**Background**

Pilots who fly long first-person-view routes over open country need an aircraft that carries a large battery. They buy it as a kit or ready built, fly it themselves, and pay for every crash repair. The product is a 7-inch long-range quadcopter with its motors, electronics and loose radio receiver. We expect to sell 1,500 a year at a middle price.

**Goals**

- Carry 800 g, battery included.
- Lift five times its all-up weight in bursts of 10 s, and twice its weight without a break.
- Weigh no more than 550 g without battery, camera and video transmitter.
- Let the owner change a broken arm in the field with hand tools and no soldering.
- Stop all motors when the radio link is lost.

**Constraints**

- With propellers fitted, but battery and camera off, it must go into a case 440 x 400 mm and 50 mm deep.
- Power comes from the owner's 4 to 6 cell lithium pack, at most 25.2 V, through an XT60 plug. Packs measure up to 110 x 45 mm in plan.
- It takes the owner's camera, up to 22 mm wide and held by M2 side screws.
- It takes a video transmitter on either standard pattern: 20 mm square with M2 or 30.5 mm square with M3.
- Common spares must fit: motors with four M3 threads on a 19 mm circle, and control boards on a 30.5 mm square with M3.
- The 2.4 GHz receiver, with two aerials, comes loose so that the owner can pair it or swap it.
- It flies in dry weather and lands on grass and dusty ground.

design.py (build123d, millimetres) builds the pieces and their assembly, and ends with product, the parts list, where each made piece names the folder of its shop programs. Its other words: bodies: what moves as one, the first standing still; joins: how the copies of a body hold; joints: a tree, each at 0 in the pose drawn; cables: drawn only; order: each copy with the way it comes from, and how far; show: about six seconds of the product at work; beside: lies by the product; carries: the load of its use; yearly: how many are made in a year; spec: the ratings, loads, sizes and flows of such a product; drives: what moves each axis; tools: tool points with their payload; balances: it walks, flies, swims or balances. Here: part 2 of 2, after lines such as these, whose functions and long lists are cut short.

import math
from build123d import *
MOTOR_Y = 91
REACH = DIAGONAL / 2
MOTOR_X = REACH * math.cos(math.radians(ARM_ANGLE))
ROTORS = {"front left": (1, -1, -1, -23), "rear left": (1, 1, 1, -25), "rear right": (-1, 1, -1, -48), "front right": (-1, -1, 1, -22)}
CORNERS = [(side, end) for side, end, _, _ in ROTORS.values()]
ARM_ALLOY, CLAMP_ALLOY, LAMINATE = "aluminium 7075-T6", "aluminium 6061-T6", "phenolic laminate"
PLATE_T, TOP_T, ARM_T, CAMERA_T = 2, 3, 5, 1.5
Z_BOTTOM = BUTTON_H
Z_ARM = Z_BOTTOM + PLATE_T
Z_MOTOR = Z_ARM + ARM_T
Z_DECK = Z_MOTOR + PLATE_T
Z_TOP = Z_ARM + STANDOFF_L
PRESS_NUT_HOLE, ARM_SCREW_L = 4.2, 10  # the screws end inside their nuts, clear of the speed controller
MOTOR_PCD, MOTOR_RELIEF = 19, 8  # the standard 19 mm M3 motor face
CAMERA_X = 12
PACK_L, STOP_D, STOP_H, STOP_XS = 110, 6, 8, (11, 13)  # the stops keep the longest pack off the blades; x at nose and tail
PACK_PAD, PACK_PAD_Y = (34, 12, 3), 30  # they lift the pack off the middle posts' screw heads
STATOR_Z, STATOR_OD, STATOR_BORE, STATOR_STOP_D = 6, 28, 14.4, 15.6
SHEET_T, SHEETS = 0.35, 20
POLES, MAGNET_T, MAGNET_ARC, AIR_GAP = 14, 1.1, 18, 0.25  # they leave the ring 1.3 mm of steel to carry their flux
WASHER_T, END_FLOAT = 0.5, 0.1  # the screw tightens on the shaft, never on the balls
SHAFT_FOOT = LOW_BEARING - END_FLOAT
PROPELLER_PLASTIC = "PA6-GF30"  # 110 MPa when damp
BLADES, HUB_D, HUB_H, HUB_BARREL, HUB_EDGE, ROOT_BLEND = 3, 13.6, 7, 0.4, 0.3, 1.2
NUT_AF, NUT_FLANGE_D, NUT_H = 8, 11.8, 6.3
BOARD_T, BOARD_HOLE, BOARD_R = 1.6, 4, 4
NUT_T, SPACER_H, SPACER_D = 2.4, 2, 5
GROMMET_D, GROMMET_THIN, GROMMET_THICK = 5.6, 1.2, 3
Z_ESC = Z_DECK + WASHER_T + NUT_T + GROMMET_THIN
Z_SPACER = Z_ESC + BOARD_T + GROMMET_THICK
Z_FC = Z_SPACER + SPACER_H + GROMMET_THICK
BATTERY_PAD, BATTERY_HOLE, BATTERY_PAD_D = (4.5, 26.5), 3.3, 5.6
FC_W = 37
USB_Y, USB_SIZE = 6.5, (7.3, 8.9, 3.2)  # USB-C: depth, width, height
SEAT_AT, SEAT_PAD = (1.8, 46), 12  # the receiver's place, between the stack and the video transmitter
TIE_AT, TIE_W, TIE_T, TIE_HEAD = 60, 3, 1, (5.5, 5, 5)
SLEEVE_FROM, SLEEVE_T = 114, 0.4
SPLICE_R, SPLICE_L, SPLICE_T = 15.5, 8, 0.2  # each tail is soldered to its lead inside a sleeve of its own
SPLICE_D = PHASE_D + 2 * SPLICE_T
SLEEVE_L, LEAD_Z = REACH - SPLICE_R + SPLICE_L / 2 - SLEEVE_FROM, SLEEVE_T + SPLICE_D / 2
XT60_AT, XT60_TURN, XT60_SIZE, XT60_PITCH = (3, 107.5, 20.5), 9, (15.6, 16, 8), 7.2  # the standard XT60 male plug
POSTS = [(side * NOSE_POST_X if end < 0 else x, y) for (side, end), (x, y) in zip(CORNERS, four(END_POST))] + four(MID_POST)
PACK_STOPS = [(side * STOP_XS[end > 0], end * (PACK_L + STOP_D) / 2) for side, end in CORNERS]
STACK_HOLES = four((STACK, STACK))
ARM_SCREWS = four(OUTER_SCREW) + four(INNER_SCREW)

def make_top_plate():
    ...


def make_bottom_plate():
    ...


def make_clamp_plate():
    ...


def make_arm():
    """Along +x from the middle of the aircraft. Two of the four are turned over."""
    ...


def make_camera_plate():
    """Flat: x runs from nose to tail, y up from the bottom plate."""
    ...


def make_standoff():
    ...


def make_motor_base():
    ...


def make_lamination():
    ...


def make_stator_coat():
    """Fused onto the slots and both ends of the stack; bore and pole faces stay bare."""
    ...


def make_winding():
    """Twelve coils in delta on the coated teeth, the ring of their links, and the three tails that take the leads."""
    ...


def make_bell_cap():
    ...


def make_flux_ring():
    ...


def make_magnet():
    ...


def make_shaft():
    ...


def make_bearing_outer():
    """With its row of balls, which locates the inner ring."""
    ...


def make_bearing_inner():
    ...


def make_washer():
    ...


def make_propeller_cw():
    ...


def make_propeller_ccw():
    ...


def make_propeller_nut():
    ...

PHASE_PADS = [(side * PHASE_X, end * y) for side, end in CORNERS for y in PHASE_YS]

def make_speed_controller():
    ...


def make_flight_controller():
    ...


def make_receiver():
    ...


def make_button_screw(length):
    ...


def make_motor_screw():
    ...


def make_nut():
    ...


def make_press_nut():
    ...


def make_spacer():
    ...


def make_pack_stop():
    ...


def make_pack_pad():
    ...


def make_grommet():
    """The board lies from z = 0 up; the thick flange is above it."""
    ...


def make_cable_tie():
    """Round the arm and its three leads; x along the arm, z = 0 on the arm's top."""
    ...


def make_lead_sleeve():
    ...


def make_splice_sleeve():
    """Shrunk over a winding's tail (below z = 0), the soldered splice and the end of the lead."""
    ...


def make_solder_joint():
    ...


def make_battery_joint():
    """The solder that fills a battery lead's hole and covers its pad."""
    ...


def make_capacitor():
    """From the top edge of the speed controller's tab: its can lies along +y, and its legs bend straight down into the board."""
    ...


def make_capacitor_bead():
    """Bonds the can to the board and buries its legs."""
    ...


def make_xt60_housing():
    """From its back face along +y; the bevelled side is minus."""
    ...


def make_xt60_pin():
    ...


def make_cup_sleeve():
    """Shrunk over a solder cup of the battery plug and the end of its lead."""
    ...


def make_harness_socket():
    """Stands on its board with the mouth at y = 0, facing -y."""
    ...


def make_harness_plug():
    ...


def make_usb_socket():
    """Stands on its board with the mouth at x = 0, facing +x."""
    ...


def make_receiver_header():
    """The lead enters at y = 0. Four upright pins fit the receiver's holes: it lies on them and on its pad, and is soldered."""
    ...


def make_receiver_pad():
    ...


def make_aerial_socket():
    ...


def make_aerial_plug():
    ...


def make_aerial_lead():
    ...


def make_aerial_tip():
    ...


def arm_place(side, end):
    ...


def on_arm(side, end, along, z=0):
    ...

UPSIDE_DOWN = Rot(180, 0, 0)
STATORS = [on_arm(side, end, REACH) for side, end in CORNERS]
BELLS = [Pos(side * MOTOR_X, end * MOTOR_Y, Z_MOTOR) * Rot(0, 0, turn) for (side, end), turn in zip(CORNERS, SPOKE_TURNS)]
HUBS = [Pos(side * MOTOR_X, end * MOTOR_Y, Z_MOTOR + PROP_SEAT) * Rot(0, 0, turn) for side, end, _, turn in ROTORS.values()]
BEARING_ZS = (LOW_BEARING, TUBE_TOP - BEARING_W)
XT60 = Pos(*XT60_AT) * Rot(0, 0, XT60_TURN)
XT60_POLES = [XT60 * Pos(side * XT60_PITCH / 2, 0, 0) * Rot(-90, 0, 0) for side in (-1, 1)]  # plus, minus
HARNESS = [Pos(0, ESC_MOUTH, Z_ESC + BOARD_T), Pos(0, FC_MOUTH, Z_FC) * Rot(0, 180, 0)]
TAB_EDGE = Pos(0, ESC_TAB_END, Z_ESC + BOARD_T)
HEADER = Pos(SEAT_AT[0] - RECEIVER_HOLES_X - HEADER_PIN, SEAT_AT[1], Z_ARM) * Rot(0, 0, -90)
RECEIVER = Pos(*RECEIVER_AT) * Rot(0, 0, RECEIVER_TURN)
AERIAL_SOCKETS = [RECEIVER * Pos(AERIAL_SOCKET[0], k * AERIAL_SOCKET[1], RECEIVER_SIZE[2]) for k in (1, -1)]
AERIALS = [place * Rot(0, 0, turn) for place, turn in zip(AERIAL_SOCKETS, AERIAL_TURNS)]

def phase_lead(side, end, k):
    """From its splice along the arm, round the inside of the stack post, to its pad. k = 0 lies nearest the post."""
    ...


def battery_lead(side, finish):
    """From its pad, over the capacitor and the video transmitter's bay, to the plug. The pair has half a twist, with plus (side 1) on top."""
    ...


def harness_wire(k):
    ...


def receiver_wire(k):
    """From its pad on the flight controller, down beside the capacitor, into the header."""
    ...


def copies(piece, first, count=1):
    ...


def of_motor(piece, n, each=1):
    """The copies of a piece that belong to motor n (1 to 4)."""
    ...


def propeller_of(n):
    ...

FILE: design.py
def put(names, way=None, travel=None, **more):
    return {"put": names, **({"from": list(way), "travel": travel} if way else {}), **more}


ABOVE, BELOW = (0, 0, 1), (0, 0, -1)
MOTORS = range(1, len(ROTORS) + 1)


def motor_joins(n):
    base, cap, ring, coat, sheets = f"Motor base-{n}", f"Bell cap-{n}", f"Flux ring-{n}", f"Stator coat-{n}", of_motor("Lamination", n, SHEETS)
    return ([[sheet, base, "glue"] for sheet in sheets]
            + [[coat, sheets[-1], "glue"], [f"Winding-{n}", coat, "glue"]]
            + [[splice, f"Winding-{n}", "press"] for splice in of_motor("Splice sleeve", n, 3)]
            + [[outer, base, "press"] for outer in of_motor("Bearing outer ring", n, 2)]
            + [[f"Shaft screw-{n}", f"Shaft-{n}", "glue"]]
            + [[screw, base, "glue"] for screw in of_motor("Motor screw", n, 4)]
            + [[f"Shaft-{n}", cap, "press"], [ring, cap, "glue"]] + [[magnet, ring, "glue"] for magnet in of_motor("Magnet", n, POLES)]
            + [[f"Cable tie-{n}", f"Arm-{n}", "tie"]])


def motor_steps(n):
    side, end = CORNERS[n - 1]
    along_lead = (-side * MOTOR_X / REACH, -end * MOTOR_Y / REACH, 0)
    outer, inner = of_motor("Bearing outer ring", n, 2), of_motor("Bearing inner ring", n, 2)
    bell = [put([f"Shaft-{n}"]), put([f"Bell cap-{n}"], ABOVE, 25), put([f"Flux ring-{n}"], BELOW, 20), put(of_motor("Magnet", n, POLES), BELOW, 15)]
    # The sheets are locked into a stack, coated and wound before the stator goes on its base
    first, *sheets = of_motor("Lamination", n, SHEETS)
    stator = [put([first]), *[put([sheet], ABOVE, 2) for sheet in sheets], put([f"Stator coat-{n}"], in_place="poured"), put([f"Winding-{n}"], in_place="wound"),
              *[put([splice], along_lead, 10) for splice in of_motor("Splice sleeve", n, 3)], put([f"Lead sleeve-{n}"], along_lead, 20)]
    motor = [put([f"Motor base-{n}"]), put([f"@stator {n}"], ABOVE, 15), put([outer[0], inner[0]], BELOW, 10), put([outer[1], inner[1]], ABOVE, 10),
             put([f"@bell {n}"], ABOVE, 20), put([f"Shaft washer-{n}"], BELOW, 10), put([f"Shaft screw-{n}"], BELOW, 10)]
    return [{"group": f"bell {n}", "steps": bell}, {"group": f"stator {n}", "steps": stator}, {"group": f"motor {n}", "steps": motor},
            put([f"@motor {n}"], ABOVE, 15), put(of_motor("Motor screw", n, 4), BELOW, 12)]


def thread(male, d, pitch, z0, z1, x=0, y=0):
    return {"male": male, "d": d, "pitch": pitch, "from": [x, y, z0], "to": [x, y, z1]}


def made(folder, material, finish, **more):
    return {"folder": folder, "material": material, "finish": finish, **more}


def bought(name, material, finish, grams, **more):
    return {"bought": name, "material": material, "finish": finish, "grams": grams, **more}


if __name__ == "__main__":
    arm, camera_plate, standoff, motor_screw = make_arm(), make_camera_plate(), make_standoff(), make_motor_screw()
    button = {length: make_button_screw(length) for length in (6, 8, ARM_SCREW_L, 28)}
    press_nut, nut, spacer, grommet = make_press_nut(), make_nut(), make_spacer(), make_grommet()
    base, lamination, winding, outer_ring, inner_ring = make_motor_base(), make_lamination(), make_winding(), make_bearing_outer(), make_bearing_inner()
    shaft, cap, flux_ring, magnet, washer = make_shaft(), make_bell_cap(), make_flux_ring(), make_magnet(), make_washer()
    clockwise, anticlockwise, propeller_nut = make_propeller_cw(), make_propeller_ccw(), make_propeller_nut()
    tie, lead_sleeve, solder, xt60_pin = make_cable_tie(), make_lead_sleeve(), make_solder_joint(), make_xt60_pin()
    battery_joint, cup_sleeve, stator_coat, splice_sleeve = make_battery_joint(), make_cup_sleeve(), make_stator_coat(), make_splice_sleeve()
    socket, plug = make_harness_socket(), make_harness_plug()
    pack_stop, pack_pad = make_pack_stop(), make_pack_pad()
    aerial_socket, aerial_plug, aerial_lead, aerial_tip = make_aerial_socket(), make_aerial_plug(), make_aerial_lead(), make_aerial_tip()
    assembly = Compound(children=[
        Pos(0, 0, Z_BOTTOM) * make_bottom_plate(),  # Bottom plate-1
        *[arm_place(*corner) * arm for corner in CORNERS],  # Arm
        Pos(0, 0, Z_MOTOR) * make_clamp_plate(),  # Clamp plate-1
        *[Pos(x, y, Z_DECK) * press_nut for x, y in ARM_SCREWS],  # Press nut
        *[Pos(x, y, Z_BOTTOM) * UPSIDE_DOWN * button[ARM_SCREW_L] for x, y in ARM_SCREWS],  # Arm screw
        *[Pos(x, y, Z_ARM) * standoff for x, y in POSTS],  # Standoff
        *[Pos(x, y, Z_BOTTOM) * UPSIDE_DOWN * button[8] for x, y in POSTS],  # Standoff screw
        *[Pos(x, y, Z_TOP + TOP_T) * button[8] for x, y in POSTS],  # Standoff screw
        *[Pos(side * CAMERA_X - CAMERA_T / 2, 0, Z_ARM) * Plane.YZ.location * camera_plate for side in (1, -1)],  # Camera plate
        Pos(0, 0, Z_TOP) * make_top_plate(),  # Top plate-1
        *[Pos(x, y, Z_TOP + TOP_T) * pack_stop for x, y in PACK_STOPS],  # Pack stop
        *[Pos(x, y, Z_TOP) * UPSIDE_DOWN * button[8] for x, y in PACK_STOPS],  # Pack stop screw
        *[Pos(0, end * PACK_PAD_Y, Z_TOP + TOP_T) * pack_pad for end in (-1, 1)],  # Pack pad
        *[place * base for place in STATORS],  # Motor base
        *[place * Rot(0, 0, 45 + 90 * k) * Pos(MOTOR_PCD / 2, 0, -ARM_T) * UPSIDE_DOWN * motor_screw for place in STATORS for k in range(4)],  # Motor screw
        *[place * Pos(0, 0, STATOR_Z + k * SHEET_T) * lamination for place in STATORS for k in range(SHEETS)],  # Lamination
        *[place * stator_coat for place in STATORS],  # Stator coat
        *[place * winding for place in STATORS],  # Winding
        *[place * Pos(-SPLICE_R, k * SPLICE_D, LEAD_Z) * Rot(0, -90, 0) * splice_sleeve for place in STATORS for k in (-1, 0, 1)],  # Splice sleeve
        *[place * Pos(0, 0, z) * outer_ring for place in STATORS for z in BEARING_ZS],  # Bearing outer ring
        *[place * Pos(0, 0, z) * inner_ring for place in BELLS for z in BEARING_ZS],  # Bearing inner ring
        *[place * shaft for place in BELLS],  # Shaft
        *[place * cap for place in BELLS],  # Bell cap
        *[place * flux_ring for place in BELLS],  # Flux ring
        *[place * Rot(0, 0, 360 * k / POLES) * magnet for place in BELLS for k in range(POLES)],  # Magnet
        *[place * Pos(0, 0, SHAFT_FOOT - WASHER_T) * washer for place in BELLS],  # Shaft washer
        *[place * Pos(0, 0, SHAFT_FOOT - WASHER_T) * UPSIDE_DOWN * button[6] for place in BELLS],  # Shaft screw
        *[place * clockwise for place in HUBS[0::2]],  # Propeller CW
        *[place * anticlockwise for place in HUBS[1::2]],  # Propeller CCW
        *[place * Pos(0, 0, HUB_H) * propeller_nut for place in HUBS],  # Propeller nut
        *[on_arm(side, end, TIE_AT) * Rot(0, 0, 180 * (side * end < 0)) * tie for side, end in CORNERS],  # Cable tie
        *[on_arm(side, end, SLEEVE_FROM, LEAD_Z) * lead_sleeve for side, end in CORNERS],  # Lead sleeve
        *[Pos(x, y, Z_BOTTOM) * UPSIDE_DOWN * button[28] for x, y in STACK_HOLES],  # Stack screw
        *[Pos(x, y, Z_DECK) * washer for x, y in STACK_HOLES],  # Stack washer
        *[Pos(x, y, Z_DECK + WASHER_T) * nut for x, y in STACK_HOLES],  # Stack nut
        Pos(0, 0, Z_ESC) * make_speed_controller(),  # Speed controller-1
        *[Pos(x, y, Z_ESC + BOARD_T) * solder for x, y in PHASE_PADS],  # Solder joint
        *[Pos(side * BATTERY_PAD[0], BATTERY_PAD[1], Z_ESC + BOARD_T) * battery_joint for side in (1, -1)],  # Battery joint
        *[Pos(x, y, Z_ESC) * grommet for x, y in STACK_HOLES],  # Grommet
        *[Pos(x, y, Z_SPACER) * spacer for x, y in STACK_HOLES],  # Stack spacer
        Pos(0, 0, Z_FC) * make_flight_controller(),  # Flight controller-1
        *[Pos(x, y, Z_FC + BOARD_T) * UPSIDE_DOWN * grommet for x, y in STACK_HOLES],  # Grommet
        *[Pos(x, y, Z_FC + BOARD_T + GROMMET_THIN) * nut for x, y in STACK_HOLES],  # Nylon nut
        Pos(FC_W / 2, USB_Y, Z_FC + BOARD_T) * make_usb_socket(),  # USB socket-1
        *[place * socket for place in HARNESS],  # Harness socket
        *[place * plug for place in HARNESS],  # Harness plug
        TAB_EDGE * make_capacitor(),  # Capacitor-1
        TAB_EDGE * make_capacitor_bead(),  # Capacitor bead-1
        XT60 * make_xt60_housing(),  # Battery plug-1
        *[place * xt60_pin for place in XT60_POLES],  # Battery plug pin
        *[place * cup_sleeve for place in XT60_POLES],  # Cup sleeve
        HEADER * make_receiver_header(),  # Receiver header-1
        Pos(SEAT_AT[0] + 2, SEAT_AT[1], Z_ARM) * make_receiver_pad(),  # Receiver pad-1
        RECEIVER * make_receiver(),  # Receiver-1
        *[place * aerial_socket for place in AERIAL_SOCKETS],  # Aerial socket
        *[place * aerial_plug for place in AERIALS],  # Aerial plug
        *[place * aerial_lead for place in AERIALS],  # Aerial lead
        *[place * aerial_tip for place in AERIALS],  # Aerial tip
    ])

CARBON_LOOK, BLACK_STEEL, BLACK_ANODISED = "#2b2b2e plastic", "blackened steel", "#222226 anodised"
BEARING = "ball bearing MR126ZZ 6x12x4"
XT60_NAME, AERIAL = "XT60 male plug 60 A", "2.4 GHz whip antenna with U.FL plug"

product = {
    "name": "7-inch long-range FPV quadcopter",
    "yearly": 1500,
    "pieces": {
        "Bottom plate": made("bottom_plate", LAMINATE, CARBON_LOOK),
        "Clamp plate": made("clamp_plate", CLAMP_ALLOY, BLACK_ANODISED),
        "Top plate": made("top_plate", LAMINATE, CARBON_LOOK),
        "Arm": made("arm", ARM_ALLOY, BLACK_ANODISED),
        "Camera plate": made("camera_plate", LAMINATE, CARBON_LOOK),
        "Standoff": made("standoff", "aluminium 6061-T6", BLACK_ANODISED),
        "Motor base": made("motor_base", "aluminium 7075-T6", BLACK_ANODISED),
        "Lamination": made("lamination", "electrical steel M270-35A", "steel"),
        "Shaft": made("shaft", "stainless steel 420", "stainless steel"),
        "Bell cap": made("bell_cap", "aluminium 7075-T6", BLACK_ANODISED),
        "Flux ring": made("flux_ring", "mild steel S235", "#a3948a nickel"),
        "Propeller CW": made("propeller_cw", PROPELLER_PLASTIC, "#34363c plastic"),
        "Propeller CCW": made("propeller_ccw", PROPELLER_PLASTIC, "#34363c plastic"),
        "Speed controller": made("speed_controller", "FR4", "black plastic"),
        "Flight controller": made("flight_controller", "FR4", "black plastic"),
        "Receiver": made("receiver", "FR4", "black plastic"),
        "Press nut": {"bought": "CLINCH M3"},
        "Arm screw": {"bought": f"ISO7380 M3x{ARM_SCREW_L}", "finish": BLACK_STEEL},
        "Standoff screw": {"bought": "ISO7380 M3x8", "finish": BLACK_STEEL},
        "Stack screw": {"bought": "ISO7380 M3x28", "finish": BLACK_STEEL},
        "Motor screw": {"bought": "ISO4762 M3x8", "finish": BLACK_STEEL},
        "Shaft screw": {"bought": "ISO7380 M3x6", "finish": BLACK_STEEL},
        "Shaft washer": {"bought": "ISO7089 M3", "material": "brass C260", "finish": "brass"},
        "Stack washer": {"bought": "ISO7089 M3"},
        "Stack nut": {"bought": "ISO4032 M3"},
        "Nylon nut": bought("nylon hexagon nut M3", "PA6", "white plastic", 0.06, threads=[thread(False, 3, 0.5, 0, NUT_T)]),
        "Stack spacer": bought("nylon spacer 3.2 x 5 x 2", "PA6", "black plastic", 0.03),
        "Grommet": bought("silicone damping grommet M3 for a 4 mm hole", "silicone", "#23262e rubber", 0.1),
        "Pack stop": bought("round nylon standoff M3, 6 x 8", "PA6", "black plastic", 0.2, threads=[thread(False, 3, 0.5, 0, STOP_H)]),
        "Pack stop screw": {"bought": "ISO7380 M3x8", "finish": BLACK_STEEL},
        "Pack pad": bought("self-adhesive silicone pad 34 x 12 x 3", "silicone", "black rubber", 1.4),
        "Propeller nut": bought("flanged nylon-insert lock nut M5", "aluminium 7075-T6", "aluminium", 0.7, threads=[thread(False, 5, 0.8, 0, NUT_H)]),
        "Stator coat": bought("insulating epoxy resin, class F", "epoxy resin", "#3f8a52 plastic", 0.4),
        "Winding": bought("enamelled copper wire 0.56 mm, 11 turns a tooth, wound to 1300 rpm/V, 25 V 20 A", "copper", "copper", 8.5),
        "Magnet": bought("arc magnet N52H 7 x 4.8 x 1.1", "neodymium", "nickel", 0.27),
        # Balls, cage and shields count with the outer ring
        "Bearing outer ring": bought(BEARING, "bearing steel 100Cr6", "steel", 1.2),
        "Bearing inner ring": bought(BEARING, "bearing steel 100Cr6", "steel", 0.5),
        "Cable tie": bought("cable tie 3 x 100", "PA6", "white plastic", 0.25),
        "Lead sleeve": bought("heat-shrink tube 8 mm", "LDPE", "black rubber", 0.15),
        "Splice sleeve": bought("heat-shrink tube 3 mm, 3 to 1", "LDPE", "black rubber", 0.01),
        "Cup sleeve": bought("heat-shrink tube 6 mm", "LDPE", "black rubber", 0.03),
        "Solder joint": bought("solder wire SAC305", "tin", "tin", 0.1),
        "Battery joint": bought("solder wire SAC305", "tin", "tin", 0.3),
        "Capacitor": bought("electrolytic capacitor 1000 uF 35 V low ESR, 10 x 20", "aluminium", "black plastic", 2.6),
        "Capacitor bead": bought("silicone adhesive for electronics", "silicone", "black rubber", 0.06),
        "Battery plug": bought(XT60_NAME, "PA6", "#e8ae38 plastic", 1.4),
        "Battery plug pin": bought(XT60_NAME, "brass C360", "gold", 1),
        "USB socket": bought("USB-C receptacle 16 pin", "stainless steel 304", "stainless steel", 0.8),
        "Harness socket": bought("JST SH socket SM08B-SRSS-TB", "PA6", "#e8e0c8 plastic", 0.15),
        "Harness plug": bought("JST SH plug SHR-08V-S", "PA6", "white plastic", 0.1),
        "Receiver header": bought("right-angle pin header plug 4 x 1.27", "PA6", "black plastic", 0.1),
        "Receiver pad": bought("double-sided foam tape 12 x 12 x 2", "foam", "black rubber", 0.05),
        "Aerial socket": bought("U.FL receptacle", "phosphor bronze", "gold", 0.02),
        "Aerial plug": bought(AERIAL, "phosphor bronze", "gold", 0.06),
        "Aerial lead": bought(AERIAL, "PTFE", "#85857f plastic", 0.09),
        "Aerial tip": bought(AERIAL, "copper", "#b4b4b0 plastic", 0.03),
    },
    "bodies": {
        "frame": ["Bottom plate-1"],
        **{f"{name} rotor": [f"Shaft-{n}", f"Bell cap-{n}", f"Flux ring-{n}", *of_motor("Magnet", n, POLES), *of_motor("Bearing inner ring", n, 2),
                             f"Shaft washer-{n}", f"Shaft screw-{n}", propeller_of(n), f"Propeller nut-{n}"] for n, name in enumerate(ROTORS, 1)},
    },
    "joins": [
        *[[nut, "Clamp plate-1", "press"] for nut in copies("Press nut", 1, 8)],
        *[[f"Arm screw-{n}", f"Press nut-{n}", "glue"] for n in range(1, 9)],
        *[[f"Stack nut-{n}", f"Stack screw-{n}", "glue"] for n in range(1, 5)],
        *[[f"Standoff screw-{n + 1}", f"Standoff-{n % 8 + 1}", "glue"] for n in range(16)],
        *[join for n in MOTORS for join in motor_joins(n)],
        *[[f"Cup sleeve-{n}", f"Battery plug pin-{n}", "press"] for n in (1, 2)],
        *[[part, "Speed controller-1", "solder"] for part in (*copies("Solder joint", 1, 12), *copies("Battery joint", 1, 2), "Capacitor-1", "Harness socket-1")],
        *[[part, "Flight controller-1", "solder"] for part in ("USB socket-1", "Harness socket-2")],
        *[[f"Harness plug-{n}", f"Harness socket-{n}", "press"] for n in (1, 2)],
        *[["Capacitor bead-1", part, "glue"] for part in ("Speed controller-1", "Capacitor-1")],
        *[[part, "Bottom plate-1", "glue"] for part in ("Receiver header-1", "Receiver pad-1")],
        *[[pad, "Top plate-1", "glue"] for pad in copies("Pack pad", 1, 2)],
        *[[f"Aerial socket-{n}", "Receiver-1", "solder"] for n in (1, 2)],
        *[[f"Aerial plug-{n}", f"Aerial socket-{n}", "press"] for n in (1, 2)],
    ],
    "joints": [{"name": name, "type": "hinge", "on": "frame", "moves": f"{name} rotor", "at": [side * MOTOR_X, end * MOTOR_Y, Z_MOTOR + STATOR_Z], "axis": [0, 0, 1]}
               for name, (side, end, _, _) in ROTORS.items()],
    # 1300 rpm/V gives 7.35 mN m an ampere: 20 A rated, 42 A peak; 21,500 rpm under load on six cells
    "drives": [{"joint": name, "by": [f"Winding-{n}", f"Flux ring-{n}"], "rated": 0.15, "peak": 0.31, "speed": 21500 * 6, "brake": False}
               for n, name in enumerate(ROTORS, 1)],
    "tools": [{"on": "Top plate-1", "at": [0, 0, Z_TOP + TOP_T], "payload_kg": 0.8}],
    "balances": True,
    "beside": ["Receiver-1", *[name for part in ("socket", "plug", "lead", "tip") for name in copies(f"Aerial {part}", 1, 2)]],
    # Rails
    #   Battery, 14.8 to 25.2 V: the owner's 4 to 6 cell pack, through the XT60 plug and two 12 AWG leads to the speed controller.
    #     9 A in a hover with full payload, 56 A at the motors' rated torque, 170 A in a burst: plug and board bear 60 A without a break; their heating in a 10 s burst is to be tested.
    #     A 1000 uF capacitor on the pads, twelve ceramics and a 26 V clamp diode keep its spikes near 30 V.
    #     The plug is the only isolator: as is usual on such aircraft, there is no fuse that could cut the drives in flight.
    #   Speed controller: 10 V 0.1 A for its four gate drivers, 3.3 V 0.05 A for its four processors and the current amplifier.
    #   Flight controller, fed from the battery through harness wires 1 and 2: 5 V 2 A (receiver, camera), 10 V 2 A (video transmitter),
    #     3.3 V 0.3 A (processor, motion sensor, barometer, memory, display chip). The harness bears 1 A: 13 W in all on four cells, 20 W on six.
    # Drives
    #   Each motor: one three-phase bridge of six 40 V 1.8 milliohm transistors with gate resistors, and three 18 AWG leads along its arm.
    #     Hot, the bridge's transistors lose 2 W at the rated 20 A and 10 W at the 42 A peak.
    #     No brake and no encoder: its processor reads the back EMF of the idle lead.
    #   Harness wires 4 to 7 carry the four throttle signals, wire 3 the current reading, wire 8 the telemetry.
    #   The receiver comes loose. Its four-core lead (ground, 5 V, signal, telemetry) ends in a header that fits its holes,
    #     beside a foam pad behind the stack. The tail deck is left free for the video transmitter.
    #   Stop: the transmitter's disarm switch, or loss of the link, ends all four throttle signals.
    "cables": [*[phase_lead(side, end, k) for side, end in CORNERS for k in range(3)], battery_lead(1, "red rubber"), battery_lead(-1, "black rubber"),
               *[harness_wire(k) for k in range(8)], *[receiver_wire(k) for k in range(4)]],
    "order": [
        # The bottom plate lies in a nest that also bears the arms' tips and holds the standoffs. The stack screws are the pilots
        # for arms and clamp plate, and their nuts hold all six together before the arm screws go in
        put(["Bottom plate-1"]),
        put(copies("Stack screw", 1, 4), BELOW, 32),
        *[put([name], ABOVE, 30) for name in copies("Arm", 1, 4)],
        {"group": "clamp", "steps": [put(["Clamp plate-1"]), put(copies("Press nut", 1, 8), ABOVE, 5)]},
        put(["@clamp"], ABOVE, 25),
        put(copies("Stack washer", 1, 4), ABOVE, 22),
        put(copies("Stack nut", 1, 4), ABOVE, 22),
        put(copies("Arm screw", 1, 8), BELOW, 15),
        put(copies("Standoff", 1, 8), ABOVE, 10),
        put(copies("Standoff screw", 1, 8), BELOW, 12),
        *[step for n in MOTORS for step in motor_steps(n)],
        put(["Receiver header-1", "Receiver pad-1"], ABOVE, 30),
        {"group": "speed controller", "steps": [put(["Speed controller-1"]), put(["Harness socket-1"], ABOVE, 5), put(["Capacitor-1"], ABOVE, 10),
                                                put(["Capacitor bead-1"], in_place="poured"), put(copies("Grommet", 1, 4), ABOVE, 8),
                                                put(["Harness plug-1"], (0, -1, 0), 6)]},
        put(["@speed controller"], ABOVE, 30),
        put(copies("Solder joint", 1, 12) + copies("Battery joint", 1, 2), ABOVE, 5),
        {"group": "battery plug", "steps": [put(["Battery plug-1", *copies("Battery plug pin", 1, 2)]),
                                            put(copies("Cup sleeve", 1, 2), tuple((Rot(0, 0, XT60_TURN) * Pos(0, -1, 0)).position), 8)]},
        put(["@battery plug"], (0, 1, 0), 20),
        put(copies("Cable tie", 1, 4), in_place="tied"),
        put(copies("Stack spacer", 1, 4), ABOVE, 15),
        {"group": "flight controller", "steps": [put(["Flight controller-1"]), put(["USB socket-1"], ABOVE, 5), put(["Harness socket-2"], BELOW, 5),
                                                 put(copies("Grommet", 5, 4), BELOW, 8)]},
        put(["@flight controller"], ABOVE, 15),
        put(["Harness plug-2"], (0, -1, 0), 6),
        put(copies("Nylon nut", 1, 4), ABOVE, 8),
        put(copies("Camera plate", 1, 2), ABOVE, 10),
        {"group": "deck", "steps": [put(["Top plate-1"]), put(copies("Pack stop", 1, 4), ABOVE, 10), put(copies("Pack stop screw", 1, 4), BELOW, 12),
                                    put(copies("Pack pad", 1, 2), ABOVE, 5)]},
        put(["@deck"], ABOVE, 15),
        put(copies("Standoff screw", 9, 8), ABOVE, 12),
        put([propeller_of(n) for n in MOTORS], ABOVE, 18),
        put(copies("Propeller nut", 1, 4), ABOVE, 10),
        {"group": "receiver", "steps": [put(["Receiver-1"]), put(copies("Aerial socket", 1, 2), ABOVE, 5),
                                        *[put([f"Aerial {part}-{n}" for part in ("plug", "lead", "tip")], ABOVE, 5) for n in (1, 2)]]},
        put(["@receiver"], ABOVE, 10),
    ],
    "show": [{"move": {name: hand * 360 * count for (name, (_, _, hand, _)), count in zip(ROTORS.items(), turns)}, "seconds": seconds, "steady": True}
             for turns, seconds in (((1, 1, 1, 1), 1.2), ((5, 5, 5, 5), 1.5), ((7, 9, 9, 7), 1.1), ((11, 13, 11, 9), 1.1), ((15, 15, 15, 11), 1.1))],
    "carries": [{"on": ["Top plate-1"], "newtons": 8}],
    "spec": {
        "grams": 520,
        "volts": 25.2,
        "loads": [{"on": f"Motor base-{n}", "newtons": 25, "way": [0, 0, 1]} for n in MOTORS],
    },
}
